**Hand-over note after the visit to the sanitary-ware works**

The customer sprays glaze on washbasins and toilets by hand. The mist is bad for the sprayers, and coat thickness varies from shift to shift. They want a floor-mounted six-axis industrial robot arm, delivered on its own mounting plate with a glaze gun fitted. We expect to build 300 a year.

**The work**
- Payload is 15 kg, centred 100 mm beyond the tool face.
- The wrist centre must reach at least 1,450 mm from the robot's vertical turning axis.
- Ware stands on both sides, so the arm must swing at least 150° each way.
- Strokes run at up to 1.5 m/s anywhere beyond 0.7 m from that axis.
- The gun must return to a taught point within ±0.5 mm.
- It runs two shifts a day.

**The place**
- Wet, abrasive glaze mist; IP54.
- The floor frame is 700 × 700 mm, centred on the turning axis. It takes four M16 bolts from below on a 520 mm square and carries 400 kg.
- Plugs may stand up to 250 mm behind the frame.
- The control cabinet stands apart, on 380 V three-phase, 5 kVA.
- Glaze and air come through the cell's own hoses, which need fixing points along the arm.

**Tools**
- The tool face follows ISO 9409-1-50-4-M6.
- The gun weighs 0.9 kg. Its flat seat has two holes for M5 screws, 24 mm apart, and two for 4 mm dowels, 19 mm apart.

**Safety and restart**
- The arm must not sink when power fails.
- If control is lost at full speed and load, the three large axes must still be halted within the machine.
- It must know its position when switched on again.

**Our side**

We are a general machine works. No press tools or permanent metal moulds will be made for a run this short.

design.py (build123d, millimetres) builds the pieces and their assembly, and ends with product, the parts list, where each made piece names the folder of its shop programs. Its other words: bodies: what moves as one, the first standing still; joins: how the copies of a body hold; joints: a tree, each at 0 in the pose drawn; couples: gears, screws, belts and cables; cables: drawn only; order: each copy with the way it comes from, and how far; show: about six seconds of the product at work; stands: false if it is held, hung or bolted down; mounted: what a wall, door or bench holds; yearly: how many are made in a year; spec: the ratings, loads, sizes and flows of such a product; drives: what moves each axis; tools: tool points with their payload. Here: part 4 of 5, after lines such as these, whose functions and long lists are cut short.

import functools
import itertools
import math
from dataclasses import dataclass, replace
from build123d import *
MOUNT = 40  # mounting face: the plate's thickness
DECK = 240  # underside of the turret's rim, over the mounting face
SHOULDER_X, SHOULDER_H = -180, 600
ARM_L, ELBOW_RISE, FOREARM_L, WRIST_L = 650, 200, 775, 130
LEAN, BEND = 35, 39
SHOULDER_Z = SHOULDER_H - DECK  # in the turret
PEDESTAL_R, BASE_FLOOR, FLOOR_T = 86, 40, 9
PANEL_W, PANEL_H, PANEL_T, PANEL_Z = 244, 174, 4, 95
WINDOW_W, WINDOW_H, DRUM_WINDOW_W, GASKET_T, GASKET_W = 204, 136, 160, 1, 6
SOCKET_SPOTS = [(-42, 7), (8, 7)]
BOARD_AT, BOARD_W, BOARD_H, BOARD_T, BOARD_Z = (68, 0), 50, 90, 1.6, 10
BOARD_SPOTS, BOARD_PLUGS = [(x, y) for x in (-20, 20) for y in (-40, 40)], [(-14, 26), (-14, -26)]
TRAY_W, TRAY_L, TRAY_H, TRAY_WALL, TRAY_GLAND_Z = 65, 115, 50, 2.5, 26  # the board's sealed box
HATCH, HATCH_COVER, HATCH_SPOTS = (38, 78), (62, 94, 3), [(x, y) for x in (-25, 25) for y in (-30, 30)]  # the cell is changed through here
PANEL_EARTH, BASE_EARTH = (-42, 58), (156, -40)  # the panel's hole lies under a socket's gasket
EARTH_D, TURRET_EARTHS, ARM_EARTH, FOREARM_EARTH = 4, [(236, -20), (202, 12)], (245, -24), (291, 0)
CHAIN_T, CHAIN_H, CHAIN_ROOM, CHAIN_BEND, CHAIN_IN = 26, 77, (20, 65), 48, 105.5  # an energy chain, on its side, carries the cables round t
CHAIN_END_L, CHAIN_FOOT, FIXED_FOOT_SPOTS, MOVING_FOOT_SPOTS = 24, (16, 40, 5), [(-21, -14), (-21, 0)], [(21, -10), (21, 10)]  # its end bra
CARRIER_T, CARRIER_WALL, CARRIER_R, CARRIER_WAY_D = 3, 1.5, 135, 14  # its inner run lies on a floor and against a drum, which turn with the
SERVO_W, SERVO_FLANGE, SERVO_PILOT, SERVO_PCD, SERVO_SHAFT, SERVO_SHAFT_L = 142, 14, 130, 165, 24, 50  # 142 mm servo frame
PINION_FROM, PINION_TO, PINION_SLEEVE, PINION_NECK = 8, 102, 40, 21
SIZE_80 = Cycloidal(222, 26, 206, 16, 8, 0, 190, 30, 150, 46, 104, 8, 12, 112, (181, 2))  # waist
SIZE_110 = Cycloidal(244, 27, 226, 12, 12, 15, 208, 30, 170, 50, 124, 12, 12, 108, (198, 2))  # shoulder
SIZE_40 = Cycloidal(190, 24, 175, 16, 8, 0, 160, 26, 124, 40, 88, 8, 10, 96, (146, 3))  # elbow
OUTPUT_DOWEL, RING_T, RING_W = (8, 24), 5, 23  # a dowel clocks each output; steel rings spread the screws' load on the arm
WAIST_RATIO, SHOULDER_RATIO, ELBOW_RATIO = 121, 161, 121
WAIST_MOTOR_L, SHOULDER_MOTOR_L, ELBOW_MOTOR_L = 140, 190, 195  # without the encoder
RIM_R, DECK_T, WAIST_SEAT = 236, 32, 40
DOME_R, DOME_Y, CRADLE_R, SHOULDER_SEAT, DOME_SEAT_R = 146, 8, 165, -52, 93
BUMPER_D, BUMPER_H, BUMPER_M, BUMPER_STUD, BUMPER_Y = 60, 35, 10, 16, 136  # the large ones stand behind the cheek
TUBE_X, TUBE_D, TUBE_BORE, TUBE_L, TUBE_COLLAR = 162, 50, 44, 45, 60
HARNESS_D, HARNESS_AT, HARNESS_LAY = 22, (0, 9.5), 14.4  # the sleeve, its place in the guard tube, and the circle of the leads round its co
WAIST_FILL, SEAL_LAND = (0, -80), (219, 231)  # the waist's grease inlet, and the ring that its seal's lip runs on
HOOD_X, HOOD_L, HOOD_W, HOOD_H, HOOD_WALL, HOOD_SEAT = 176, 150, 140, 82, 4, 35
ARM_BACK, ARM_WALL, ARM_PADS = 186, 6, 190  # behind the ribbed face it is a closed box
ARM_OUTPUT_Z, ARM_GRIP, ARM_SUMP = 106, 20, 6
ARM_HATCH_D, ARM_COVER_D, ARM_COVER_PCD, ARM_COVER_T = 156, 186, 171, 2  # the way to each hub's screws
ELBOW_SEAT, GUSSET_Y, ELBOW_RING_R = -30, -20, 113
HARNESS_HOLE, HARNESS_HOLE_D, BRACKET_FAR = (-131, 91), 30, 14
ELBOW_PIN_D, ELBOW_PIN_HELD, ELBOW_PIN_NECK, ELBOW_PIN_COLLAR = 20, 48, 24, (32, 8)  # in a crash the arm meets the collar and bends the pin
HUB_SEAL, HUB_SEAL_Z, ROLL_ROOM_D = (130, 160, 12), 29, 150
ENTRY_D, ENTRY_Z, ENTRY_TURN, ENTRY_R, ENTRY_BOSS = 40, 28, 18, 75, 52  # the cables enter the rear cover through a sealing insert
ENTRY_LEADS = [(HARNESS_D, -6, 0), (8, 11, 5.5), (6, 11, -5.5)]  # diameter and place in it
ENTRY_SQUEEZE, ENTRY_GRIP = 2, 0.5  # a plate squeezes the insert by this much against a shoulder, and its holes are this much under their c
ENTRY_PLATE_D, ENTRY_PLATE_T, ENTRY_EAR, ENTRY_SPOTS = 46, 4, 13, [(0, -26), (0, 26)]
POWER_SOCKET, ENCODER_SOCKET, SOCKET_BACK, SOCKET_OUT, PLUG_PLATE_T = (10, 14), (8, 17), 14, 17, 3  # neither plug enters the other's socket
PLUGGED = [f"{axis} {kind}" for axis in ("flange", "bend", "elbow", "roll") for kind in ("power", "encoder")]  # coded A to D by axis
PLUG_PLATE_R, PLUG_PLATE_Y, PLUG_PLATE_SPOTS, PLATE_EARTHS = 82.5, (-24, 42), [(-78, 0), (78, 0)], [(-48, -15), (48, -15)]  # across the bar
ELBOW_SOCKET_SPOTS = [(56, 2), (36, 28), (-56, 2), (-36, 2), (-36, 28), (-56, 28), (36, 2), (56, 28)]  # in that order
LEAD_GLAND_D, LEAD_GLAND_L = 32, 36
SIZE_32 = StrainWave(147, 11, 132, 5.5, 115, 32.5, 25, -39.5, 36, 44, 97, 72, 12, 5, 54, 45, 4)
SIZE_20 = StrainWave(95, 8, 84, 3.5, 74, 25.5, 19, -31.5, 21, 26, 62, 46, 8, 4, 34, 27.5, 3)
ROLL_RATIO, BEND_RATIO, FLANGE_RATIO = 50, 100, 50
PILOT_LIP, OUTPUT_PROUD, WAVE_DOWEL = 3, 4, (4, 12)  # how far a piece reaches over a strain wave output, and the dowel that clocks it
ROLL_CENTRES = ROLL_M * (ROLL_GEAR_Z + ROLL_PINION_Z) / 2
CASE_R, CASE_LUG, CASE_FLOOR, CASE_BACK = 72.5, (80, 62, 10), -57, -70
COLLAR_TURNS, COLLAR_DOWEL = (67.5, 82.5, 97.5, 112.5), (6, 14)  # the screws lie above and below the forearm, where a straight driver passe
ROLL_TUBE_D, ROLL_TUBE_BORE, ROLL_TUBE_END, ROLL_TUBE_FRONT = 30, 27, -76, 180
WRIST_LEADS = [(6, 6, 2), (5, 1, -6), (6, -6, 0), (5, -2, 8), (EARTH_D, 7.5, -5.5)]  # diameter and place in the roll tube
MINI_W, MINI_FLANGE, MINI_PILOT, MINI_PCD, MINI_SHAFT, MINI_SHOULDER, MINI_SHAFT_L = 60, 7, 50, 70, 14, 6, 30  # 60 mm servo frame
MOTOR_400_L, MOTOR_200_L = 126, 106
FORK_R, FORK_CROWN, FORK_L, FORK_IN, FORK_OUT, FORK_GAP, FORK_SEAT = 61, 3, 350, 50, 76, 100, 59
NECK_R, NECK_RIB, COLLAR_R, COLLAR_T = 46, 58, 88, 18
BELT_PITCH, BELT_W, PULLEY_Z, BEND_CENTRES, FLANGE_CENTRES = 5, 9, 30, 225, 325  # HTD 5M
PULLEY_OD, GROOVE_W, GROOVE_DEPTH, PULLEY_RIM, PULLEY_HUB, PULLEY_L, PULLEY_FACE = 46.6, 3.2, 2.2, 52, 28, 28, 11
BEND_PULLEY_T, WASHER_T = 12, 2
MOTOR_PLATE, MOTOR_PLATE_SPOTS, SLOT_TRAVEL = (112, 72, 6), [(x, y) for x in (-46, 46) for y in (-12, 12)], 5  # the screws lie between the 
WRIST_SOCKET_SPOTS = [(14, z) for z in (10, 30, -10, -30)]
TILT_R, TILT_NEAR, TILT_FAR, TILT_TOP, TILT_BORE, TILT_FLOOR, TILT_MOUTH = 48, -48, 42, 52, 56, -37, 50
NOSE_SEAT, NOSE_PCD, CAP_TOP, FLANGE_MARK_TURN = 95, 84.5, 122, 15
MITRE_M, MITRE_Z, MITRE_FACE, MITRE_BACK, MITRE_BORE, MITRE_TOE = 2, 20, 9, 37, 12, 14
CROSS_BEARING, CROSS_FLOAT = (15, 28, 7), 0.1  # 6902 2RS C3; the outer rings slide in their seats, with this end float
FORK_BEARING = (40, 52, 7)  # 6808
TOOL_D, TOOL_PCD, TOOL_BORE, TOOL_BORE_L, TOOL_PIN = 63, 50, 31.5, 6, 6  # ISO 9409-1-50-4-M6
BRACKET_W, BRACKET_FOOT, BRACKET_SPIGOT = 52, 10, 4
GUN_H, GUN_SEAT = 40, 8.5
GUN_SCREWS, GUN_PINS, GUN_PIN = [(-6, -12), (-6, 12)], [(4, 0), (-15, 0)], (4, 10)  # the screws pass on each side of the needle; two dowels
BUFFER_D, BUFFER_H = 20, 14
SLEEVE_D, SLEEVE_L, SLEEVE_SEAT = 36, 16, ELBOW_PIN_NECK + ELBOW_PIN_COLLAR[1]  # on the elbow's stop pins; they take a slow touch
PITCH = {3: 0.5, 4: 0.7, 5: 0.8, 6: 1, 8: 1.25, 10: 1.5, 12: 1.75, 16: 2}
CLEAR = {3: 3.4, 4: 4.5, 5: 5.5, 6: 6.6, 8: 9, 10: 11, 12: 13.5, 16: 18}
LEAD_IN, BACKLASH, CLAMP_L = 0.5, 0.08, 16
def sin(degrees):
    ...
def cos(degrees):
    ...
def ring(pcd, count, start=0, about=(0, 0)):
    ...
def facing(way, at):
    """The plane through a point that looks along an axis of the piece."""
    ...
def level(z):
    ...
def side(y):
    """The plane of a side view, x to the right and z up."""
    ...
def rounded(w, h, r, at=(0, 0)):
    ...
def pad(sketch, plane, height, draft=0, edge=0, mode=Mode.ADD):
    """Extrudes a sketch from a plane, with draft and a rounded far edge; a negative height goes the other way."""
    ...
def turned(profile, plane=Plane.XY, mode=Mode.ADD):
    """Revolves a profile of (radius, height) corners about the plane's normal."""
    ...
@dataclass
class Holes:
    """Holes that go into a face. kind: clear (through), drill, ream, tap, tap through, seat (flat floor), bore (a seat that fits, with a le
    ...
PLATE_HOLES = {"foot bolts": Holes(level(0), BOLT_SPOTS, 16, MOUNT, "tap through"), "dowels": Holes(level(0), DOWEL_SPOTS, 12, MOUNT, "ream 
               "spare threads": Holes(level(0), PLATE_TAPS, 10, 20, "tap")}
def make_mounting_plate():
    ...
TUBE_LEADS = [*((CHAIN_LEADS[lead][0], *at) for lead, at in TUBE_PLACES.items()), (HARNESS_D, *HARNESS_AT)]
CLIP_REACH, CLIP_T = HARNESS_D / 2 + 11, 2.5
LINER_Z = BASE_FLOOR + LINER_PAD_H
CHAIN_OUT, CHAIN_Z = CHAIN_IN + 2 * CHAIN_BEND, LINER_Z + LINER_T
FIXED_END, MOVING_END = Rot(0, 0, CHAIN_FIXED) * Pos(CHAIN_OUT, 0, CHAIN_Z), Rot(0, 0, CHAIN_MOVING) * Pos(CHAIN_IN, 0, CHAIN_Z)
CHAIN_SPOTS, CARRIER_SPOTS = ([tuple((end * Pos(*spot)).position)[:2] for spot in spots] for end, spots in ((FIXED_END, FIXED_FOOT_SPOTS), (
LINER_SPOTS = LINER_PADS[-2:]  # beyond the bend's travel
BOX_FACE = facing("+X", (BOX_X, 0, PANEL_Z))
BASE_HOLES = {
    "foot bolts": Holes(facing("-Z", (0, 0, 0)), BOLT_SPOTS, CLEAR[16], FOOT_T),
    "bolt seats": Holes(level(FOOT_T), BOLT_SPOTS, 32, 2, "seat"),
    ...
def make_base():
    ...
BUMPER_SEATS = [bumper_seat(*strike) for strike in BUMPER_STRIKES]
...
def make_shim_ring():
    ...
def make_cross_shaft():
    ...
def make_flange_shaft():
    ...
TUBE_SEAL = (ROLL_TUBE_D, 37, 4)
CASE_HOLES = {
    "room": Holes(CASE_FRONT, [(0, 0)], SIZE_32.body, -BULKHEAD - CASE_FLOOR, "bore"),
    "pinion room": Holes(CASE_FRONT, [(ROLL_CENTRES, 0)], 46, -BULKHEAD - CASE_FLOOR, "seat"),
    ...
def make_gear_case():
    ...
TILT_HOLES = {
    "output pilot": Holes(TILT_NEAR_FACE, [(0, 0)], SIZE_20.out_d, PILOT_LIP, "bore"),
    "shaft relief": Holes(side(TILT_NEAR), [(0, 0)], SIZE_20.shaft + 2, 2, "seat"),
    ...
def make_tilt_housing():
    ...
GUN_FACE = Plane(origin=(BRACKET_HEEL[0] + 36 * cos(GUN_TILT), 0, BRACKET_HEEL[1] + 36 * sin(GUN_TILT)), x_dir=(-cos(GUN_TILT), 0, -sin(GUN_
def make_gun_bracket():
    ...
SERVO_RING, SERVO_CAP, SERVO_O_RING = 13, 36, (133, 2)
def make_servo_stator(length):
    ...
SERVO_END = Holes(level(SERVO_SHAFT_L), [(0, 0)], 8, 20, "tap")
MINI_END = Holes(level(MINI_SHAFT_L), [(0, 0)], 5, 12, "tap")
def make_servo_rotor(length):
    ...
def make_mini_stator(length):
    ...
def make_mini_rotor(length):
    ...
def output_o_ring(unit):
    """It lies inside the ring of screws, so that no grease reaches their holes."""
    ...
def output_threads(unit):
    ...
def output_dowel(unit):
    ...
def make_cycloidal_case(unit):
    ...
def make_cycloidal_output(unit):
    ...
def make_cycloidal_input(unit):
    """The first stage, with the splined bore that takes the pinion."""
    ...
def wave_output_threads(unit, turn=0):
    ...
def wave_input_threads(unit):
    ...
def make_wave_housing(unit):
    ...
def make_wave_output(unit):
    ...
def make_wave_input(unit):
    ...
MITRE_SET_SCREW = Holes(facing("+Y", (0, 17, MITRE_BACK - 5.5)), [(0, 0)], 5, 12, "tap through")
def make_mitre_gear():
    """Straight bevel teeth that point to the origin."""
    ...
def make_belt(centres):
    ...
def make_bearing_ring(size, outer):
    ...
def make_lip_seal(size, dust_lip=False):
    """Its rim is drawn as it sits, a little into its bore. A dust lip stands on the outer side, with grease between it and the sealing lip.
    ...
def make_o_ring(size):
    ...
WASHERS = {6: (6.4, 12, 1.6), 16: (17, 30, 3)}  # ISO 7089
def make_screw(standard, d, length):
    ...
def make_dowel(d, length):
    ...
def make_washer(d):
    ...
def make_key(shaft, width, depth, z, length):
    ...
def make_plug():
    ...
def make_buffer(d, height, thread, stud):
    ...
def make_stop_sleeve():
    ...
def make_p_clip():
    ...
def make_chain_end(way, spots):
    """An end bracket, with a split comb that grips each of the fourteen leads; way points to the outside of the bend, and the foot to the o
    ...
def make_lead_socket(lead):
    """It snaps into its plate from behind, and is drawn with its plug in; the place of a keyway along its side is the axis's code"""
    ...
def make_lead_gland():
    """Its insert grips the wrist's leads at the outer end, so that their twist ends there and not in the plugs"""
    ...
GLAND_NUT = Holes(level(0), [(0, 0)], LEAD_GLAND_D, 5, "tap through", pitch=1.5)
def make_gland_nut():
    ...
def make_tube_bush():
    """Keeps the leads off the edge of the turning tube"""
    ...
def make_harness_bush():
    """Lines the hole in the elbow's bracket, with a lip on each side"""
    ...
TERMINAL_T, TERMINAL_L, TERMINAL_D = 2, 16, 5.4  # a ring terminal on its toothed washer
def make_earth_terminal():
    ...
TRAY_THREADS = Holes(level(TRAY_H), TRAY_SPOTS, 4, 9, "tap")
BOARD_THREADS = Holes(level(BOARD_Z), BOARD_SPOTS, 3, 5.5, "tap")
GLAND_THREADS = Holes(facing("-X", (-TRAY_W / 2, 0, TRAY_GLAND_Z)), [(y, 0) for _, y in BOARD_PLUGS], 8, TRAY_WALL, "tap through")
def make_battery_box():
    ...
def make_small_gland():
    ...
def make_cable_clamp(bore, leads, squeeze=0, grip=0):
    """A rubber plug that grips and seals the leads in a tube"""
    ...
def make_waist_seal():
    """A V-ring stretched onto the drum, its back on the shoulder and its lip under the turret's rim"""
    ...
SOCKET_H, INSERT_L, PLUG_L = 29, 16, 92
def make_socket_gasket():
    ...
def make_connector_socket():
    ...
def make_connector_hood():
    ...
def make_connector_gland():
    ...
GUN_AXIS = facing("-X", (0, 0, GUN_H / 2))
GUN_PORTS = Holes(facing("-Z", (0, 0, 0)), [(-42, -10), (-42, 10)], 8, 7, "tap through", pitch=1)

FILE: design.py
def make_spray_gun():
    """z points away from the bracket, and the nozzle toward -x."""
    with BuildPart() as gun:
        pad(rounded(40, GUN_H, 6), GUN_AXIS.offset(-9), 80)
        turned([(0, -20), (13, -20, 3), (13, -13), (18, -13, 2), (18, -9), (0, -9)], GUN_AXIS)  # needle cylinder
        turned([(0, 70), (16, 70), (16, 84), (19, 84), (19, 92), (15, 96), (15, 108), (20, 108, 2), (20, 124, 3), (12, 128), (4, 134), (0, 134)], GUN_AXIS)  # nozzle, ring nut and air cap
        for z in (-11, 11):  # horns of the air cap
            pad(rounded(8, 7, 2, (0, z)), GUN_AXIS.offset(124), 14, 5)
        turned([(0, 0), (8, 0), (8, 14), (6, 14), (6, 24), (0, 24)], Plane(origin=(-64, 0, GUN_H - 4), z_dir=(0.5, 0, 0.87)))  # glaze inlet
        for x in (-54, -26):  # knobs for the fan and the atomising air
            turned([(0, 0), (5, 0), (5, 6), (8.5, 6), (8.5, 15, 2), (0, 15)], facing("+Y", (x, 20, GUN_H / 2)))
        Holes(level(GUN_H), GUN_SCREWS, CLEAR[5], GUN_H).cut()
        Holes(level(GUN_H), GUN_SCREWS, 9.5, GUN_SEAT, "seat").cut()
        Holes(facing("-Z", (0, 0, 0)), GUN_PINS, GUN_PIN[0], 6, "seat").cut()
        GUN_PORTS.cut()
    return gun.part


def make_air_fitting():
    with BuildPart() as fitting:
        turned([(2.5, -6), (4, -6), (4, 0), (6, 0), (6, 17), (7.5, 17), (7.5, 21, 1), (3, 21), (3, 6), (2.5, 6)])
        with BuildSketch():
            RegularPolygon(6.5, 6, major_radius=False)
            Circle(2.5, mode=Mode.SUBTRACT)
        extrude(amount=6)
    return fitting.part


# ======== Where everything stands

BASE = Pos(0, 0, MOUNT)
TURRET = BASE * Pos(0, 0, DECK)
SHOULDER = TURRET * Pos(SHOULDER_X, 0, SHOULDER_Z)
ARM = SHOULDER * Plane(origin=(0, 0, 0), x_dir=(sin(LEAN), 0, cos(LEAN)), z_dir=(0, 1, 0)).location
ELBOW = SHOULDER * Pos(ARM_L * sin(LEAN), 0, ARM_L * cos(LEAN))
FOREARM = ELBOW * Pos(-FOREARM_L, 0, ELBOW_RISE)
WRIST = FOREARM * Rot(0, -90 - BEND, 0)
FLIP = Rot(180, 0, 0)
PANEL = BASE * BOX_FACE.offset(GASKET_T).location
TRAY = PANEL * Pos(*BOARD_AT, -GASKET_T - TRAY_H)
BOARD = TRAY * Pos(0, 0, BOARD_Z)
BATTERY_COVER = PANEL * Pos(*BOARD_AT, PANEL_T + GASKET_T)
SOCKETS = [PANEL * Pos(y, z, PANEL_T + GASKET_T) for y, z in SOCKET_SPOTS]
HOOD = TURRET * Pos(HOOD_X, 0, HOOD_SEAT)
WAIST_MOTOR = TURRET * Pos(0, 0, WAIST_SEAT) * FLIP
SHOULDER_MOTOR = SHOULDER * Plane(origin=(0, SHOULDER_SEAT, 0), x_dir=(0, 0, -1), z_dir=(0, 1, 0)).location
ELBOW_MOTOR = ELBOW * facing("+Y", (0, ELBOW_SEAT, 0)).location
WAIST_UNIT, SHOULDER_UNIT, ELBOW_UNIT = WAIST_MOTOR * Pos(0, 0, SIZE_80.seat), SHOULDER_MOTOR * Pos(0, 0, SIZE_110.seat), ELBOW_MOTOR * Pos(0, 0, SIZE_40.seat)
SHOULDER_OUT, ELBOW_OUT = ARM * Pos(0, 0, ARM_OUTPUT_Z - SIZE_110.out_z), ARM * Pos(ARM_L, 0, ARM_OUTPUT_Z - SIZE_40.out_z)
MAIN_MOTORS = (WAIST_MOTOR, SHOULDER_MOTOR, ELBOW_MOTOR)
ROLL = ELBOW * ROLL_AXIS.location
ROLL_GEAR = ROLL * Pos(0, 0, SIZE_32.in_z) * FLIP
ROLL_MOTOR = ROLL * Pos(ROLL_CENTRES, 0, CASE_BACK)
ELBOW_PLATE = ELBOW * BARREL_END.location
TAIL = ELBOW_PLATE * Pos(0, 0, GASKET_T)
BEND_UNIT = FOREARM * facing("+Y", (0, TILT_NEAR - SIZE_20.out_z, 0)).location
BEND_PULLEY = BEND_UNIT * Pos(0, 0, SIZE_20.in_z) * FLIP
NEAR_AXIS, FAR_AXIS = FOREARM * side(0).location, FOREARM * facing("+Y", (0, 0, 0)).location
BEND_MOTOR = NEAR_AXIS * Pos(BEND_CENTRES, 0, FORK_OUT)
FLANGE_MOTOR = FAR_AXIS * Pos(FLANGE_CENTRES, 0, FORK_OUT) * Rot(0, 0, 180)
MINI_MOTORS = (ROLL_MOTOR, BEND_MOTOR, FLANGE_MOTOR)
WRIST_PLATE = NEAR_AXIS * Pos(FORK_L, 0, FORK_OUT)
LEAD_SOCKETS = [*(ELBOW_PLATE * Pos(*at) for at in ELBOW_SOCKET_SPOTS), *(WRIST_PLATE * Pos(*at) * Rot(0, 0, 90) for at in WRIST_SOCKET_SPOTS)]
CROSS = WRIST * facing("+Y", (0, 0, 0)).location
CROSS_GEAR = FAR_AXIS * Rot(0, 0, 2 * 360 / PULLEY_Z)
FLANGE_UNIT = WRIST * Pos(0, 0, NOSE_SEAT)
FLANGE_GEAR = WRIST
BEND_OUT, FLANGE_OUT = CROSS * Pos(0, 0, TILT_NEAR - SIZE_20.out_z), FLANGE_UNIT * Rot(0, 0, 22.5)
PULLEYS = [BEND_MOTOR * Pos(0, 0, MINI_SHOULDER), FLANGE_MOTOR * Pos(0, 0, MINI_SHOULDER), CROSS_GEAR * Pos(0, 0, PULLEY_Y)]
BELT_Z = PULLEY_Y + PULLEY_TEETH_FROM + 1
COVERS = [axis * Pos(0, 0, FORK_OUT + GASKET_T) for axis in (NEAR_AXIS, FAR_AXIS)]
BRACKET = WRIST * Pos(0, 0, WRIST_L)
GUN = BRACKET * GUN_FACE.location
BUMPERS = [TURRET * seat.location for seat in BUMPER_SEATS]
SLEEVES = [ELBOW * place for place in ELBOW_HOLES["stops"].places(SLEEVE_SEAT)]
CLIPS = [TURRET * TURRET_HOLES["clip screw"].places()[0] * Rot(0, 0, -45), *(ARM * place * Rot(0, 0, 90) for place in ARM_HOLES["clip screws"].places()), ELBOW * CLIP_WEB_FACE.location]
TERMINALS = [PANEL * Pos(*PANEL_EARTH) * FLIP * Rot(0, 0, 180), BASE * Pos(*BASE_EARTH, BASE_FLOOR), ARM * Pos(*ARM_EARTH, ARM_PADS) * Rot(0, 0, 180),
             *(TURRET * Pos(*at, HOOD_SEAT) * Rot(0, 0, turn) for at, turn in zip(TURRET_EARTHS, (180, 90))),
             *(ELBOW_PLATE * Pos(*at, PLUG_PLATE_T) * Rot(0, 0, turn) for at, turn in zip(PLATE_EARTHS, (0, 180))), NEAR_AXIS * Pos(*FOREARM_EARTH, FORK_OUT)]


def on(frame, holes, lift=0):
    return [frame * place for place in holes.places(lift)]


def round_of(frames, pcd, count, z, start=0):
    return [frame * Pos(x, y, z) for frame in frames for x, y in ring(pcd, count, start)]


def behind(places):
    return [place * FLIP for place in places]


def case_screws(frame, unit, ring_t=0):
    return round_of([frame], unit.pcd, unit.case_n, unit.flange + ring_t, unit.case_turn)


def output_screws(frame, unit, ring_t=0):
    return round_of([frame], unit.out_pcd, unit.out_n, unit.out_z + ARM_GRIP + ring_t)


def output_dowels(*outputs):
    return [on(frame, output_dowel(unit), -output_dowel(unit).depth)[0] for frame, unit in outputs]


PLUGS = [*behind(on(BASE, BASE_HOLES["drain"], -ARM_GRIP)), *on(TURRET, TURRET_HOLES["plugs"]), *on(ELBOW, ELBOW_HOLES["plugs"]), *on(ARM, ARM_HOLES["plug seats"], -2), TURRET * Pos(*WAIST_FILL, WAIST_SEAT),
         *on(ROLL, CASE_HOLES["plugs"]), *on(WRIST, TILT_HOLES["plug +X"]), *on(WRIST, TILT_HOLES["plug -X"])]
FOOT_WASHERS, COLLAR_WASHERS = on(BASE, BASE_HOLES["bolt seats"], -2), behind(on(FOREARM, FOREARM_HOLES["collar screws"], -COLLAR_T))
CAP, BUTTON, GRUB = "ISO4762", "ISO7380", "ISO4026"
# Every screw is set in threadlocker, which also seals the threads that open into a grease room; it isn't drawn
SCREWS = {  # name: standard, thread, length, places
    "Foot bolt": (CAP, 16, 50, [washer * Pos(0, 0, WASHERS[16][2]) for washer in FOOT_WASHERS]),
    "Panel screw": (CAP, 5, 12, on(BASE, BASE_HOLES["panel screws"], GASKET_T + PANEL_T)),
    "Socket screw": (CAP, 4, 10, on(PANEL, PANEL_HOLES["socket screws"], GASKET_T + 5)),
    "Board screw": (CAP, 3, 6, [BOARD * Pos(x, y, BOARD_T) for x, y in BOARD_SPOTS]),
    "Battery box screw": (CAP, 4, 12, on(TRAY, TRAY_THREADS, GASKET_T + PANEL_T)),
    "Battery cover screw": (CAP, 4, 8, [BATTERY_COVER * Pos(x, y, HATCH_COVER[2]) for x, y in HATCH_SPOTS]),
    "Earth screw": (CAP, 4, 6, [terminal * Pos(0, 0, TERMINAL_T) for terminal in TERMINALS]),
    "Chain screw": (CAP, 5, 20, [BASE * Pos(x, y, CHAIN_Z + CHAIN_FOOT[2]) for x, y in CHAIN_SPOTS]),
    "Liner screw": (BUTTON, 5, 12, [BASE * Pos(x, y, CHAIN_Z) for x, y in LINER_SPOTS]),
    "Driver screw": (BUTTON, 5, 8, [BASE * Pos(x, y, CHAIN_Z + CHAIN_FOOT[2]) for x, y in CARRIER_SPOTS]),
    "Waist case screw": (CAP, 8, 50, case_screws(WAIST_UNIT, SIZE_80, CARRIER_T)),
    "Waist output screw": (CAP, 12, 35, output_screws(WAIST_UNIT, SIZE_80)),
    "Waist motor screw": (CAP, 10, 30, behind(round_of([WAIST_MOTOR], SERVO_PCD, 4, -SERVO_FLANGE, 45))),
    "Blanking screw": (GRUB, 10, 8, on(TURRET, TURRET_HOLES["waist motor screws"])),
    "Shoulder case screw": (CAP, 12, 45, case_screws(SHOULDER_UNIT, SIZE_110)),
    "Shoulder output screw": (CAP, 12, 40, output_screws(SHOULDER_OUT, SIZE_110, RING_T)),
    "Shoulder motor screw": (CAP, 10, 30, behind(round_of([SHOULDER_MOTOR], SERVO_PCD, 4, -SERVO_FLANGE, 45))),
    "Elbow case screw": (CAP, 8, 40, case_screws(ELBOW_UNIT, SIZE_40)),
    "Elbow output screw": (CAP, 10, 40, output_screws(ELBOW_OUT, SIZE_40, RING_T)),
    "Elbow motor screw": (CAP, 10, 30, behind(round_of([ELBOW_MOTOR], SERVO_PCD, 4, -SERVO_FLANGE, 45))),
    "Pinion screw": (CAP, 8, 70, [motor * Pos(0, 0, PINION_TO) for motor in MAIN_MOTORS]),
    "Hood screw": (CAP, 6, 85, on(HOOD, HOOD_HOLES["head seats"], -7)),
    "Clip screw": (CAP, 6, 12, [clip * Pos(0, 0, CLIP_T) for clip in CLIPS]),
    "Arm cover screw": (BUTTON, 5, 10, on(ARM, ARM_HOLES["cover screws"], ARM_COVER_T)),
    "Roll case screw": (CAP, 5, 25, on(ELBOW, ELBOW_HOLES["roll screws"], SIZE_32.flange)),
    "Gear case screw": (CAP, 5, 40, on(ELBOW, ELBOW_HOLES["gear case screws"], SIZE_32.flange)),
    "Roll gear screw": (CAP, 4, 16, on(ROLL_GEAR, ROLL_GEAR_HOLES["screws"])),
    "Roll output screw": (CAP, 5, 16, on(ROLL, ROLL_HUB_HOLES["screws"])),
    "Roll motor screw": (CAP, 4, 14, behind(round_of([ROLL_MOTOR], MINI_PCD, 4, -MINI_FLANGE, 45))),
    "Plug plate screw": (CAP, 4, 10, [*on(ELBOW, ELBOW_HOLES["plate screws"], PLUG_PLATE_T), *on(FOREARM, FOREARM_HOLES["plug plate"], PLUG_PLATE_T)]),
    "Rear cover screw": (CAP, 5, 25, on(TAIL, TAIL_HOLES["head seats"], -2)),
    "Entry screw": (BUTTON, 4, 12, on(TAIL, ENTRY_HOLES["plate screws"], ENTRY_PLATE_T)),
    "Collar screw": (CAP, 6, 30, [washer * Pos(0, 0, WASHERS[6][2]) for washer in COLLAR_WASHERS]),
    "Bend case screw": (CAP, 3, 16, on(FOREARM, FOREARM_HOLES["near ring"], SIZE_20.flange)),
    "Bend output screw": (CAP, 4, 16, behind(on(WRIST, TILT_HOLES["output screws"], TILT_NEAR - TILT_FLOOR))),
    "Bend pulley screw": (CAP, 3, 16, on(BEND_PULLEY, BEND_PULLEY_HOLES["screws"])),
    "Bearing cap screw": (CAP, 3, 16, on(FAR_AXIS, BEARING_CAP_HOLES["screws"])),
    "Wrist motor screw": (CAP, 4, 12, behind(round_of(MINI_MOTORS[1:], MINI_PCD, 4, -MINI_FLANGE, 45))),
    "Motor plate screw": (CAP, 5, 16, [motor * Pos(x, y, MOTOR_PLATE[2]) for motor in MINI_MOTORS[1:] for x, y in MOTOR_PLATE_SPOTS]),
    "Shaft end screw": (BUTTON, 5, 16, [place * Pos(0, 0, PULLEY_L + WASHER_T) for place in PULLEYS]),
    "Washer screw": (BUTTON, 5, 12, [ROLL_MOTOR * Pos(0, 0, MINI_SHOULDER + ROLL_PINION_L + WASHER_T)]),
    "Cover screw": (CAP, 4, 20, [place for cover in COVERS for place in on(cover, COVER_HOLES["head seats"])]),
    "Trunnion screw": (CAP, 4, 12, on(CROSS, TRUNNION_HOLES["screws"])),
    "Nose screw": (CAP, 4, 35, on(WRIST, NOSE_HOLES["screws"])),
    "Flange case screw": (CAP, 3, 30, on(WRIST, CAP_HOLES["screws"])),
    "Flange shaft screw": (CAP, 3, 8, behind(on(WRIST, FLANGE_SHAFT_HOLES["screws"], -4))),
    "Mitre set screw": (GRUB, 5, 8, [gear * MITRE_SET_SCREW.places(MITRE_BORE / 2 - 0.01 + 8 - 17)[0] for gear in (CROSS_GEAR, FLANGE_GEAR)]),
    "Tool flange screw": (CAP, 4, 16, on(WRIST, TOOL_HOLES["screws"])),
    "Bracket screw": (CAP, 6, 16, [BRACKET * Pos(x, y, BRACKET_FOOT) for x, y in TOOL_THREADS]),
    "Gun screw": (CAP, 5, 40, [GUN * Pos(x, y, GUN_H - GUN_SEAT) for x, y in GUN_SCREWS])}


def screws(name):
    standard, d, length, places = SCREWS[name]
    return [place * make_screw(standard, d, length) for place in places]


def sockets(lead):
    """On the elbow's plate, and for the wrist's leads on the wrist's too."""
    return each(make_lead_socket(lead), LEAD_SOCKETS[PLUGGED.index(lead)::len(PLUGGED)])


def each(piece, places):
    return [place * piece for place in places]


if __name__ == "__main__":
    assembly = Compound(children=[
        BASE * make_mounting_plate(),  # Mounting plate-1
        BASE * make_base(),  # Base-1
        *each(make_dowel(12, 40), on(BASE, PLATE_HOLES["dowels"], -21)),  # Foot dowel
        *each(make_washer(16), FOOT_WASHERS),  # Foot washer
        BASE * Pos(0, 0, LINER_Z) * make_chain_liner(),  # Chain liner-1
        BASE * FIXED_END * make_chain_end(1, FIXED_FOOT_SPOTS),  # Chain fixed end-1
        BASE * MOVING_END * make_chain_end(-1, MOVING_FOOT_SPOTS),  # Chain moving end-1
        BASE * Pos(0, 0, DRIVER_Z) * make_chain_driver(),  # Chain driver-1
        BASE * Pos(0, 0, CHAIN_Z) * make_chain_drum(),  # Chain drum-1
        BASE * Pos(0, 0, CHAIN_Z - CARRIER_T) * make_chain_floor(),  # Chain floor-1
        *each(make_earth_terminal(), TERMINALS),  # Earth terminal
        BASE * BOX_FACE.location * make_panel_gasket(),  # Panel gasket-1
        PANEL * make_connector_panel(),  # Connector panel-1
        *each(make_socket_gasket(), SOCKETS),  # Socket gasket
        *each(make_connector_socket(), SOCKETS),  # Connector socket
        *each(make_connector_hood(), SOCKETS),  # Connector hood
        *each(make_connector_gland(), [socket * Pos(0, 14, SOCKET_H + PLUG_L) for socket in SOCKETS]),  # Connector gland
        TRAY * make_battery_box(),  # Battery box-1
        TRAY * Pos(0, 0, TRAY_H) * make_battery_box_gasket(),  # Battery box gasket-1
        BATTERY_COVER * Pos(0, 0, -GASKET_T) * make_battery_cover_gasket(),  # Battery cover gasket-1
        BATTERY_COVER * make_battery_cover(),  # Battery cover-1
        *each(make_small_gland(), on(TRAY, GLAND_THREADS)),  # Battery gland
        BOARD * make_battery_board(),  # Battery board-1
        TURRET * make_turret(),  # Turret-1
        TURRET * Pos(TUBE_X, 0, HOOD_SEAT) * make_guard_tube(),  # Guard tube-1
        TURRET * Pos(TUBE_X, 0, DECK_T) * make_cable_clamp(TUBE_BORE, TUBE_LEADS),  # Harness clamp-1
        TURRET * make_waist_seal(),  # Waist seal-1
        on(TURRET, TURRET_HOLES["stop pin"])[0] * make_stop_pin(),  # Stop pin-1
        HOOD * make_cable_hood(),  # Cable hood-1
        WAIST_UNIT * make_cycloidal_case(SIZE_80),  # Waist reducer case-1
        WAIST_UNIT * make_cycloidal_output(SIZE_80),  # Waist reducer output-1
        WAIST_UNIT * make_cycloidal_input(SIZE_80),  # Waist reducer input-1
        WAIST_MOTOR * make_servo_stator(WAIST_MOTOR_L),  # Waist motor-1
        WAIST_MOTOR * make_servo_rotor(WAIST_MOTOR_L),  # Waist rotor-1
        SHOULDER_UNIT * make_cycloidal_case(SIZE_110),  # Shoulder reducer case-1
        SHOULDER_OUT * make_cycloidal_output(SIZE_110),  # Shoulder reducer output-1
        SHOULDER_UNIT * make_cycloidal_input(SIZE_110),  # Shoulder reducer input-1
        SHOULDER_MOTOR * make_servo_stator(SHOULDER_MOTOR_L),  # Shoulder motor-1
        SHOULDER_MOTOR * make_servo_rotor(SHOULDER_MOTOR_L),  # Shoulder rotor-1
        ELBOW_UNIT * make_cycloidal_case(SIZE_40),  # Elbow reducer case-1
        ELBOW_OUT * make_cycloidal_output(SIZE_40),  # Elbow reducer output-1
        ELBOW_UNIT * make_cycloidal_input(SIZE_40),  # Elbow reducer input-1
        ELBOW_MOTOR * make_servo_stator(ELBOW_MOTOR_L),  # Elbow motor-1
        ELBOW_MOTOR * make_servo_rotor(ELBOW_MOTOR_L),  # Elbow rotor-1
        *each(make_input_pinion(), MAIN_MOTORS),  # Input pinion
        *each(make_key(SERVO_SHAFT, *SERVO_KEY), MAIN_MOTORS),  # Servo key
        *each(make_o_ring(SERVO_O_RING), [motor * Pos(0, 0, -0.78) for motor in MAIN_MOTORS]),  # Motor seal
        WAIST_UNIT * Pos(0, 0, 0.73 - SIZE_80.depth) * make_o_ring(SIZE_80.seal),  # Waist case seal-1
        SHOULDER_UNIT * Pos(0, 0, 0.73 - SIZE_110.depth) * make_o_ring(SIZE_110.seal),  # Shoulder case seal-1
        ELBOW_UNIT * Pos(0, 0, 1.12 - SIZE_40.depth) * make_o_ring(SIZE_40.seal),  # Elbow case seal-1
        WAIST_UNIT * Pos(0, 0, SIZE_80.out_z - 1.17) * make_o_ring(output_o_ring(SIZE_80)),  # Waist output seal-1
        SHOULDER_OUT * Pos(0, 0, SIZE_110.out_z - 1.17) * make_o_ring(output_o_ring(SIZE_110)),  # Shoulder output seal-1
        ELBOW_OUT * Pos(0, 0, SIZE_40.out_z - 1.17) * make_o_ring(output_o_ring(SIZE_40)),  # Elbow output seal-1
        *each(make_dowel(*OUTPUT_DOWEL), output_dowels((WAIST_UNIT, SIZE_80), (SHOULDER_OUT, SIZE_110), (ELBOW_OUT, SIZE_40))),  # Output dowel
        *each(make_dowel(*WAVE_DOWEL), output_dowels((ROLL, SIZE_32), (BEND_OUT, SIZE_20), (FLANGE_OUT, SIZE_20))),  # Wrist dowel
        *each(make_plug(), PLUGS),  # Grease plug
        *each(make_elbow_stop_pin(), on(ELBOW, ELBOW_HOLES["stops"])),  # Elbow stop pin
        *each(make_stop_sleeve(), SLEEVES),  # Stop sleeve
        *each(make_buffer(BUFFER_D, BUFFER_H, 6, 10), [*on(TURRET, TURRET_HOLES["buffer"]), *on(ARM, ARM_HOLES["buffer"])]),  # Buffer
        *each(make_buffer(BUMPER_D, BUMPER_H, BUMPER_M, BUMPER_STUD), BUMPERS),  # Large buffer
        *each(make_p_clip(), CLIPS),  # Harness clip
        ARM * make_lower_arm(),  # Lower arm-1
        ARM * Pos(0, 0, ARM_SEAT_Z) * make_shoulder_screw_ring(),  # Shoulder screw ring-1
        ARM * Pos(ARM_L, 0, ARM_SEAT_Z) * make_elbow_screw_ring(),  # Elbow screw ring-1
        *each(make_arm_cover(), [ARM * Pos(x, 0, ARM_PADS) for x, *_ in ARM_ENDS]),  # Arm cover
        ELBOW * make_elbow_housing(),  # Elbow housing-1
        ELBOW * facing("+Y", (HARNESS_HOLE[0], GUSSET_Y, HARNESS_HOLE[1])).location * make_harness_bush(),  # Harness bush-1
        TAIL * make_rear_cover(),  # Rear cover-1
        ELBOW_PLATE * make_rear_gasket(),  # Rear gasket-1

        TAIL * ENTRY.location * make_cable_clamp(ENTRY_D, ENTRY_LEADS, ENTRY_SQUEEZE, ENTRY_GRIP),  # Entry seal-1
        TAIL * ENTRY.location * make_entry_plate(),  # Entry plate-1
        ELBOW_PLATE * make_elbow_plug_plate(),  # Elbow plug plate-1
        ELBOW_PLATE * Pos(0, 0, PLUG_PLATE_T) * make_lead_gland(),  # Lead gland-1
        ELBOW_PLATE * make_gland_nut(),  # Gland nut-1
        *sockets("flange power"),  # Flange power socket
        *sockets("flange encoder"),  # Flange encoder socket
        *sockets("bend power"),  # Bend power socket
        *sockets("bend encoder"),  # Bend encoder socket
        *sockets("elbow power"),  # Elbow power socket
        *sockets("elbow encoder"),  # Elbow encoder socket
        *sockets("roll power"),  # Roll power socket
        *sockets("roll encoder"),  # Roll encoder socket
        ROLL * Rot(0, 0, 15) * make_wave_housing(SIZE_32),  # Roll reducer housing-1
        ROLL * make_wave_output(SIZE_32),  # Roll reducer output-1
        ROLL * make_wave_input(SIZE_32),  # Roll reducer input-1
        ROLL_GEAR * make_roll_gear(),  # Roll gear-1
        ROLL * make_gear_case(),  # Gear case-1
        ROLL * Pos(0, 0, CASE_FLOOR - TUBE_SEAL[2]) * make_lip_seal(TUBE_SEAL),  # Tube seal-1
        ROLL_MOTOR * make_mini_stator(MOTOR_400_L),  # Roll motor-1
        ROLL_MOTOR * make_mini_rotor(MOTOR_400_L),  # Roll rotor-1
        ROLL_MOTOR * Pos(0, 0, MINI_SHOULDER) * make_roll_pinion(),  # Roll pinion-1
        ROLL_MOTOR * Pos(0, 0, MINI_SHOULDER + ROLL_PINION_L) * make_pinion_washer(),  # Pinion washer-1
        ROLL * Pos(0, 0, HUB_SEAL_Z) * FLIP * make_lip_seal(HUB_SEAL),  # Hub seal-1
        ROLL * make_roll_hub(),  # Roll hub-1
        ROLL * make_roll_tube(),  # Roll tube-1
        ROLL * Pos(0, 0, ROLL_TUBE_END) * make_tube_bush(),  # Tube bush-1
        ROLL * Pos(0, 0, ROLL_TUBE_FRONT) * make_cable_clamp(ROLL_TUBE_BORE, WRIST_LEADS),  # Cable clamp-1
        on(ROLL, ROLL_HUB_HOLES["forearm dowel"], -6)[0] * make_dowel(*COLLAR_DOWEL),  # Collar dowel-1
        *each(make_washer(6), COLLAR_WASHERS),  # Collar washer
        WRIST_PLATE * make_wrist_plug_plate(),  # Wrist plug plate-1
        FOREARM * make_forearm(),  # Forearm-1
        *each(make_side_gasket(), [cover * Pos(0, 0, -GASKET_T) for cover in COVERS]),  # Side gasket
        *each(make_side_cover(), COVERS),  # Side cover
        BEND_MOTOR * make_mini_stator(MOTOR_400_L),  # Bend motor-1
        BEND_MOTOR * make_mini_rotor(MOTOR_400_L),  # Bend rotor-1
        FLANGE_MOTOR * make_mini_stator(MOTOR_200_L),  # Flange motor-1
        FLANGE_MOTOR * make_mini_rotor(MOTOR_200_L),  # Flange rotor-1
        *each(make_key(MINI_SHAFT, *MINI_KEY), [*MINI_MOTORS, CROSS_GEAR * Pos(0, 0, FORK_OUT)]),  # Pulley key
        *each(make_motor_plate(), MINI_MOTORS[1:]),  # Motor plate
        *each(make_motor_pulley(), PULLEYS),  # Motor pulley
        *each(make_pulley_flange(), [place * Pos(0, 0, PULLEY_L) for place in PULLEYS]),  # Pulley flange
        BEND_PULLEY * make_bend_pulley(),  # Bend pulley-1
        NEAR_AXIS * Pos(0, 0, BELT_Z) * make_belt(BEND_CENTRES),  # Bend belt-1
        FAR_AXIS * Pos(0, 0, BELT_Z) * make_belt(FLANGE_CENTRES),  # Flange belt-1
        BEND_UNIT * make_wave_housing(SIZE_20),  # Bend reducer housing-1
        BEND_OUT * make_wave_output(SIZE_20),  # Bend reducer output-1
        BEND_UNIT * make_wave_input(SIZE_20),  # Bend reducer input-1
        WRIST * make_tilt_housing(),  # Tilt housing-1
        CROSS * make_trunnion(),  # Trunnion-1
        FAR_AXIS * make_bearing_cap(),  # Bearing cap-1
        FAR_AXIS * Pos(0, 0, CAP_OUTER - 1 - FORK_BEARING[2]) * make_bearing_ring(FORK_BEARING, True),  # Fork bearing outer ring-1
        FAR_AXIS * Pos(0, 0, CAP_OUTER - 1 - FORK_BEARING[2]) * make_bearing_ring(FORK_BEARING, False),  # Fork bearing inner ring-1
        FAR_AXIS * Pos(0, 0, CAP_INNER + 0.5) * make_lip_seal(FORK_BEARING, dust_lip=True),  # Fork seal-1
        CROSS_GEAR * make_cross_shaft(),  # Cross shaft-1
        *each(make_bearing_ring(CROSS_BEARING, True), [CROSS * Pos(0, 0, y) for y in (CROSS_A, CROSS_B)]),  # Cross bearing outer ring
        *each(make_bearing_ring(CROSS_BEARING, False), [CROSS * Pos(0, 0, y) for y in (CROSS_A, CROSS_B)]),  # Cross bearing inner ring
        CROSS * Pos(0, 0, CROSS_A + CROSS_BEARING[2]) * make_bearing_spacer(),  # Bearing spacer-1
        CROSS * Pos(0, 0, END_Y) * make_shim_ring(),  # Shim ring-1
        *each(make_mitre_gear(), [CROSS_GEAR, FLANGE_GEAR]),  # Mitre gear
        *each(make_key(MITRE_BORE, *MITRE_KEY), [CROSS_GEAR, FLANGE_GEAR]),  # Mitre key
        FLANGE_GEAR * make_flange_shaft(),  # Flange shaft-1
        WRIST * make_wrist_nose(),  # Wrist nose-1
        FLANGE_UNIT * make_wave_housing(SIZE_20),  # Flange reducer housing-1
        FLANGE_OUT * make_wave_output(SIZE_20),  # Flange reducer output-1
        FLANGE_UNIT * make_wave_input(SIZE_20),  # Flange reducer input-1
        WRIST * make_wrist_cap(),  # Wrist cap-1
        WRIST * Pos(0, 0, CAP_TOP) * FLIP * make_lip_seal(TOOL_SEAL, dust_lip=True),  # Tool seal-1
        WRIST * make_tool_flange(),  # Tool flange-1
        *each(make_dowel(TOOL_PIN, 16), on(WRIST, TOOL_HOLES["pin"], -6.5)),  # Tool pin
        BRACKET * make_gun_bracket(),  # Gun bracket-1
        *each(make_dowel(*GUN_PIN), [GUN * Pos(*spot, -4.5) for spot in GUN_PINS]),  # Gun pin
        GUN * make_spray_gun(),  # Spray gun-1
        *each(make_air_fitting(), on(GUN, GUN_PORTS)),  # Air fitting
        *screws("Foot bolt"),  # Foot bolt
        *screws("Panel screw"),  # Panel screw
        *screws("Socket screw"),  # Socket screw
        *screws("Board screw"),  # Board screw
        *screws("Battery box screw"),  # Battery box screw
        *screws("Battery cover screw"),  # Battery cover screw
        *screws("Earth screw"),  # Earth screw
        *screws("Chain screw"),  # Chain screw
        *screws("Liner screw"),  # Liner screw
        *screws("Driver screw"),  # Driver screw
        *screws("Waist case screw"),  # Waist case screw
        *screws("Waist output screw"),  # Waist output screw
        *screws("Waist motor screw"),  # Waist motor screw
        *screws("Blanking screw"),  # Blanking screw
        *screws("Shoulder case screw"),  # Shoulder case screw
        *screws("Shoulder output screw"),  # Shoulder output screw
        *screws("Shoulder motor screw"),  # Shoulder motor screw
        *screws("Elbow case screw"),  # Elbow case screw
        *screws("Elbow output screw"),  # Elbow output screw
        *screws("Elbow motor screw"),  # Elbow motor screw
        *screws("Pinion screw"),  # Pinion screw
        *screws("Hood screw"),  # Hood screw
        *screws("Clip screw"),  # Clip screw
        *screws("Arm cover screw"),  # Arm cover screw
        *screws("Roll case screw"),  # Roll case screw
        *screws("Gear case screw"),  # Gear case screw
        *screws("Roll gear screw"),  # Roll gear screw
        *screws("Roll output screw"),  # Roll output screw
        *screws("Roll motor screw"),  # Roll motor screw
        *screws("Plug plate screw"),  # Plug plate screw
        *screws("Rear cover screw"),  # Rear cover screw
        *screws("Entry screw"),  # Entry screw
        *screws("Collar screw"),  # Collar screw
        *screws("Bend case screw"),  # Bend case screw
        *screws("Bend output screw"),  # Bend output screw
        *screws("Bend pulley screw"),  # Bend pulley screw
        *screws("Bearing cap screw"),  # Bearing cap screw
        *screws("Wrist motor screw"),  # Wrist motor screw
        *screws("Motor plate screw"),  # Motor plate screw
        *screws("Shaft end screw"),  # Shaft end screw
        *screws("Washer screw"),  # Washer screw
        *screws("Cover screw"),  # Cover screw
        *screws("Trunnion screw"),  # Trunnion screw
        *screws("Nose screw"),  # Nose screw
        *screws("Flange case screw"),  # Flange case screw
        *screws("Flange shaft screw"),  # Flange shaft screw
        *screws("Mitre set screw"),  # Mitre set screw
        *screws("Tool flange screw"),  # Tool flange screw
        *screws("Bracket screw"),  # Bracket screw
        *screws("Gun screw"),  # Gun screw
    ])


# ======== The product

ORANGE, BLACK = "#e8792c paint", "#1c1c1e paint"
CAST, BAR, GEAR_STEEL, TOUGH = "aluminium A356", "aluminium 6061-T6", "case-hardening steel 16MnCr5", "structural steel S355"
MADE = {  # name: material, finish
    "Mounting plate": ("mild steel S235", "#1c3f8f paint"), "Base": ("cast iron", BLACK), "Turret": (CAST, ORANGE), "Cable hood": (CAST, ORANGE),
    "Lower arm": (CAST, ORANGE), "Elbow housing": (CAST, ORANGE), "Rear cover": (CAST, ORANGE), "Forearm": (CAST, ORANGE), "Side cover": (CAST, ORANGE),
    "Connector panel": ("mild steel S235", BLACK), "Panel gasket": ("rubber NBR", "black rubber"), "Side gasket": ("rubber NBR", "black rubber"),
    "Arm cover": ("aluminium 5052-H32", ORANGE), "Motor plate": ("mild steel S235", "zinc steel"), "Pulley flange": ("mild steel S235", "zinc steel"),
    "Pinion washer": ("mild steel S235", "zinc steel"), "Battery board": ("FR4", "green plastic"), "Guard tube": ("ABS", "black plastic"),
    "Battery cover": ("mild steel S235", BLACK), "Battery cover gasket": ("rubber NBR", "black rubber"), "Battery box gasket": ("rubber NBR", "black rubber"),
    "Input pinion": (GEAR_STEEL, "steel"), "Roll gear": (GEAR_STEEL, "steel"), "Roll pinion": (GEAR_STEEL, "steel"),
    "Roll hub": (BAR, "black anodised aluminium"), "Roll tube": ("stainless steel 304", "stainless steel"), "Gear case": (BAR, "aluminium"),
    "Motor pulley": (BAR, "aluminium"), "Bend pulley": (BAR, "aluminium"), "Tilt housing": (BAR, ORANGE),
    "Trunnion": ("alloy steel 42CrMo4", "chrome"), "Bearing cap": (BAR, "aluminium"), "Bearing spacer": ("steel C45", "steel"), "Shim ring": ("steel C45", "steel"),
    "Cross shaft": ("alloy steel 42CrMo4", "steel"), "Flange shaft": ("alloy steel 42CrMo4", "steel"), "Wrist nose": (BAR, BLACK),
    "Wrist cap": (BAR, BLACK), "Tool flange": ("stainless steel 304", "chrome"), "Gun bracket": (BAR, "aluminium"),
    "Shoulder screw ring": (TOUGH, "zinc steel"), "Elbow screw ring": (TOUGH, "zinc steel"), "Stop pin": (TOUGH, "zinc steel"), "Rear gasket": ("rubber NBR", "black rubber"),
    "Chain liner": ("acetal (POM)", "white plastic"), "Chain driver": (TOUGH, "zinc steel"), "Chain drum": ("mild steel S235", "zinc steel"), "Chain floor": (TOUGH, "zinc steel"),
    "Elbow stop pin": (TOUGH, "zinc steel"), "Entry plate": (TOUGH, BLACK), "Elbow plug plate": ("mild steel S235", "zinc steel"), "Wrist plug plate": ("mild steel S235", "zinc steel")}


def bought(name, finish, material, grams, *holes, male=None):
    threads = [thread for pattern in holes for thread in pattern.threads()]
    if male:
        d, pitch, length = male
        threads.append({"male": True, "d": d, "pitch": pitch, "from": (0, 0, 0), "to": (0, 0, -length)})
    return {"bought": name, "finish": finish, "material": material, "grams": grams, **({"threads": threads} if threads else {})}


def servo(axis, rating, brake, grams, end):
    name = f"AC servo motor {rating}, with 24 V spring brake of {brake} N m, shaft seal, PTC thermal protector and 17-bit absolute encoder" + ", on flying leads with keyed plugs" * (end is MINI_END)
    return {f"{axis} motor": bought(name, "#202022 paint", "steel", round(0.75 * grams)), f"{axis} rotor": bought(name, "steel", "steel", round(0.25 * grams), end)}


def cycloidal(axis, unit, size, ratio, torque, grams):
    name = f"cycloidal reducer with main bearings, size {size}, {ratio} to 1, {torque} N m"
    return {f"{axis} reducer case": bought(name, "blackened steel", "steel", grams[0]), f"{axis} reducer output": bought(name, "steel", "steel", grams[1], output_threads(unit)),
            f"{axis} reducer input": bought(name, "steel", "steel", grams[2]), f"{axis} case seal": o_ring(unit.seal), f"{axis} output seal": o_ring(output_o_ring(unit))}


def strain_wave(axis, unit, ratio, torque):
    size, grams = (32, (3060, 1050, 300)) if unit is SIZE_32 else (20, (938, 276, 120))
    name = f"strain wave reducer, hollow high-torque unit {size}, {ratio} to 1, {torque} N m, bore {unit.bore}"
    return {f"{axis} reducer housing": bought(name, "blackened steel", "steel", grams[0]), f"{axis} reducer output": bought(name, "steel", "steel", grams[1], wave_output_threads(unit)),
            f"{axis} reducer input": bought(name, "steel", "steel", grams[2], wave_input_threads(unit))}


def o_ring(size):
    return {"bought": f"ORING {size[0]}x{size[1]}"}


def lip_seal(size, grams, dust_lip=False):
    return bought("rotary shaft seal DIN 3760 {} {}x{}x{} FKM".format("AS" if dust_lip else "A", *size) + ", with dust lip" * dust_lip, "black rubber", "rubber FKM", grams)


def lead_socket(lead):
    coding = f"coding {'ABCD'[PLUGGED.index(lead) // 2]}, snap-in socket with latching plug"
    if "power" in lead:
        return bought(f"shielded 6-way motor connector for U, V, W, PE and brake, {coding}, 630 V 13 A", "black plastic", "PA6", 8)
    return bought(f"shielded 10-way signal connector for four pairs and their screen, {coding}, 50 V 2 A", "#2f7d46 plastic", "PA6", 7)


def belt(centres):
    length = 2 * centres + PULLEY_Z * BELT_PITCH
    return {**bought(f"timing belt HTD {length}-5M-{BELT_W}", "black rubber", "rubber CR", round(length / 27)), "flexible": True}


CONNECTOR = "heavy-duty connector size 16B with four modules for 40 A, 16 A and shielded signals, 500 V, PE contact, IP65: bulkhead socket, latched hood and gland"
CHAIN = "energy chain {} x {}".format(*CHAIN_ROOM) + f", bend radius {CHAIN_BEND}, with reverse bend, 755 long, links that open, shelf and separators for 14 leads, end brackets with cable combs: "
SOCKET_NAMES = [f"{lead.capitalize()} socket" for lead in PLUGGED]
WET_SCREWS = ("Trunnion screw", "Entry screw")
PIECES = {
    **{name: {"folder": name.lower().replace(" ", "_"), "material": material, "finish": finish} for name, (material, finish) in MADE.items()},
    **{name: {"bought": f"{standard} M{d}x{length}", "finish": "stainless steel" if name in WET_SCREWS else "blackened steel"} for name, (standard, d, length, _) in SCREWS.items()},
    **servo("Waist", "2 kW 400 V 6.4 N m 3000 rpm, 4500 at most", 12, 8500, SERVO_END), **servo("Shoulder", "3 kW 400 V 9.5 N m 3000 rpm, 4500 at most", 16, 11000, SERVO_END),
    **servo("Elbow", "1.5 kW 400 V 7.2 N m 2000 rpm, 3500 at most", 12, 9500, SERVO_END), **servo("Roll", "400 W 400 V 1.27 N m 3000 rpm, 6000 at most", 1.5, 1700, MINI_END),
    **servo("Bend", "400 W 400 V 1.27 N m 3000 rpm, 6000 at most", 1.5, 1700, MINI_END), **servo("Flange", "200 W 400 V 0.64 N m 3000 rpm, 6000 at most", 1.5, 1300, MINI_END),
    **cycloidal("Waist", SIZE_80, 80, WAIST_RATIO, 784, (5600, 7300, 180)), **cycloidal("Shoulder", SIZE_110, 110, SHOULDER_RATIO, 1078, (6800, 10400, 180)),
    **cycloidal("Elbow", SIZE_40, 40, ELBOW_RATIO, 412, (4100, 5000, 180)),
    **strain_wave("Roll", SIZE_32, ROLL_RATIO, 99), **strain_wave("Bend", SIZE_20, BEND_RATIO, 52), **strain_wave("Flange", SIZE_20, FLANGE_RATIO, 33),
    "Foot dowel": {"bought": "ISO2338 12x40"}, "Tool pin": {"bought": f"ISO2338 {TOOL_PIN}x16"},
    **{name: {"bought": "ISO2338 {}x{}".format(*size)} for name, size in (("Output dowel", OUTPUT_DOWEL), ("Wrist dowel", WAVE_DOWEL), ("Collar dowel", COLLAR_DOWEL), ("Gun pin", GUN_PIN))},
    "Foot washer": {"bought": "ISO7089 M16"}, "Collar washer": {"bought": "ISO7089 M6"},
    "Connector socket": bought(CONNECTOR, "#6b6e70 paint", "aluminium", 260), "Connector hood": bought(CONNECTOR, "#6b6e70 paint", "aluminium", 330),
    "Connector gland": bought(CONNECTOR, "nickel", "brass", 80),
    "Battery box": bought(f"ABS enclosure IP65, {TRAY_L} x {TRAY_W} x {TRAY_H}, with brass inserts and two gland holes", "light grey plastic", "ABS", 80, TRAY_THREADS, BOARD_THREADS, GLAND_THREADS),
    "Earth terminal": bought("crimped ring terminal DIN 46234 M4, 4 to 6 mm2, with toothed washer, for the earth wire", "tin", "copper", 2),
    "Chain fixed end": bought(CHAIN + "fixed end", "black plastic", "PA6", 310), "Chain moving end": bought(CHAIN + "moving end", "black plastic", "PA6", 210),
    "Harness bush": bought(f"split cable grommet {HARNESS_HOLE_D} x {HARNESS_D} with two lips, for a wall of {BRACKET_FAR - GUSSET_Y - 2}", "black rubber", "rubber NBR", 16),
    "Battery gland": bought("cable gland M8, IP68, for 2.5 to 3.5 mm", "nickel", "brass", 6, male=(8, PITCH[8], 3)),
    "Entry seal": bought(f"cable sealing insert {ENTRY_D} x {CLAMP_L + ENTRY_SQUEEZE}, slit, for three cables, IP65", "black rubber", "rubber NBR", 18),
    "Lead gland": bought(f"split cable gland M{LEAD_GLAND_D} with slit insert for five cables", "black plastic", "PA6", 30, male=(LEAD_GLAND_D, 1.5, 10)),
    "Gland nut": bought(f"split lock nut M{LEAD_GLAND_D}x1.5", "black plastic", "PA6", 3, GLAND_NUT),
    "Tube bush": bought(f"cable protection bush for a {ROLL_TUBE_BORE} mm tube", "white plastic", "PA6", 2),
    "Cable clamp": bought(f"cable clamping insert {ROLL_TUBE_BORE} mm, slit, for five cables", "black rubber", "rubber NBR", 10),
    "Harness clamp": bought(f"cable sealing insert {TUBE_BORE} mm, slit, for six cables", "black rubber", "rubber NBR", 22),
    "Waist seal": bought("V-ring seal V-425L", "black rubber", "rubber NBR", 75),
    "Socket gasket": bought("flange gasket for a size 16B bulkhead socket", "black rubber", "rubber NBR", 2),
    "Servo key": bought("parallel key DIN 6885 A 8x7x32", "steel", "steel", 13), "Pulley key": bought("parallel key DIN 6885 A 5x5x16", "steel", "steel", 3),
    "Mitre key": bought("parallel key DIN 6885 A 4x4x16", "steel", "steel", 2),
    "Motor seal": o_ring(SERVO_O_RING), "Tube seal": lip_seal(TUBE_SEAL, 3), "Hub seal": lip_seal(HUB_SEAL, 110),
    "Fork seal": lip_seal(FORK_BEARING, 9, dust_lip=True), "Tool seal": lip_seal(TOOL_SEAL, 14, dust_lip=True),
    "Grease plug": bought("screw plug DIN 908 M10x1 with seal", "brass", "brass", 7, male=(10, 1, 8)),
    "Stop sleeve": bought(f"polyurethane bush {ELBOW_PIN_D} x {SLEEVE_D} x {SLEEVE_L}, 90 Shore A", "#c98a1e plastic", "TPU", 13),
    "Buffer": bought(f"polyurethane buffer {BUFFER_D} x {BUFFER_H} with M6 stud", "#c98a1e plastic", "TPU", 10, male=(6, PITCH[6], 10)),
    "Large buffer": bought(f"polyurethane buffer {BUMPER_D} x {BUMPER_H} with M{BUMPER_M} stud, 495 J at half its height", "black rubber", "TPU", 170, male=(BUMPER_M, PITCH[BUMPER_M], BUMPER_STUD)),
    "Harness clip": bought(f"P-clip DIN 3016 {HARNESS_D} mm, lined", "zinc steel", "steel", 14),
    **{name: lead_socket(lead) for name, lead in zip(SOCKET_NAMES, PLUGGED)},
    "Bend belt": belt(BEND_CENTRES), "Flange belt": belt(FLANGE_CENTRES),
    **{f"Fork bearing {part} ring": bought("thin section ball bearing 6808 2RS, 40x52x7", "steel", "steel", 16) for part in ("outer", "inner")},
    **{f"Cross bearing {part} ring": bought("sealed ball bearing 6902 2RS C3, 15x28x7", "steel", "steel", 8) for part in ("outer", "inner")},
    "Mitre gear": bought(f"mitre gear module {MITRE_M}, {MITRE_Z} teeth, hardened, bore {MITRE_BORE} with keyway", "blackened steel", "steel", 130, MITRE_SET_SCREW),
    "Spray gun": bought("automatic spray gun for glaze, 1.5 mm carbide nozzle, 6 bar", "stainless steel", "stainless steel", 900, GUN_PORTS),
    "Air fitting": bought("push-in fitting M8x1 for 6 mm tube", "#2a7fd0 plastic", "brass", 12, male=(8, 1, 6))}


def copies(name, *numbers):
    """Copies by number; all of them for a screw, else the only one."""
    return [f"{name}-{n}" for n in numbers or range(1, len(SCREWS[name][3]) + 1 if name in SCREWS else 2)]


def only(*names):
    return [copy for name in names for copy in copies(name)]


def nth(n, *names):
    return [f"{name}-{n}" for name in names]


def main_rotor(axis, n):
    return only(f"{axis} rotor", f"{axis} reducer input") + nth(n, "Servo key", "Input pinion", "Pinion screw")


def pulley_set(n):
    return nth(n, "Motor pulley", "Pulley flange", "Shaft end screw") + nth(n + 1, "Pulley key")


def earthing(*numbers):
    return copies("Earth terminal", *numbers) + copies("Earth screw", *numbers)


ELBOW_SOCKETS, WRIST_SOCKETS = nth(1, *SOCKET_NAMES), nth(2, *SOCKET_NAMES[:len(WRIST_SOCKET_SPOTS)])
BODIES = {
    "ground": only("Mounting plate", "Base"),
    "turret": only("Turret", "Guard tube", "Harness clamp", "Cable hood", "Hood screw", "Waist reducer case", "Waist case screw", "Waist motor", "Waist motor screw", "Shoulder reducer case", "Shoulder case screw",
                   "Shoulder motor", "Shoulder motor screw", "Waist case seal", "Shoulder case seal", "Blanking screw", "Stop pin", "Chain driver", "Chain drum", "Chain floor", "Chain moving end", "Driver screw")
              + nth(1, "Motor seal", "Buffer", "Harness clip", "Clip screw") + nth(2, "Motor seal") + copies("Large buffer", 1, 2) + copies("Grease plug", 2, 3, 8) + earthing(4, 5),
    "waist rotor": main_rotor("Waist", 1),
    "shoulder rotor": main_rotor("Shoulder", 2),
    "lower arm": only("Lower arm", "Arm cover screw", "Shoulder reducer output", "Shoulder output screw", "Elbow reducer output", "Elbow output screw", "Shoulder output seal", "Elbow output seal",
                      "Shoulder screw ring", "Elbow screw ring") + copies("Arm cover", 1, 2) + copies("Output dowel", 2, 3)
                 + nth(2, "Buffer") + copies("Harness clip", 2, 3, 4) + copies("Clip screw", 2, 3, 4) + earthing(3) + copies("Grease plug", 6, 7),
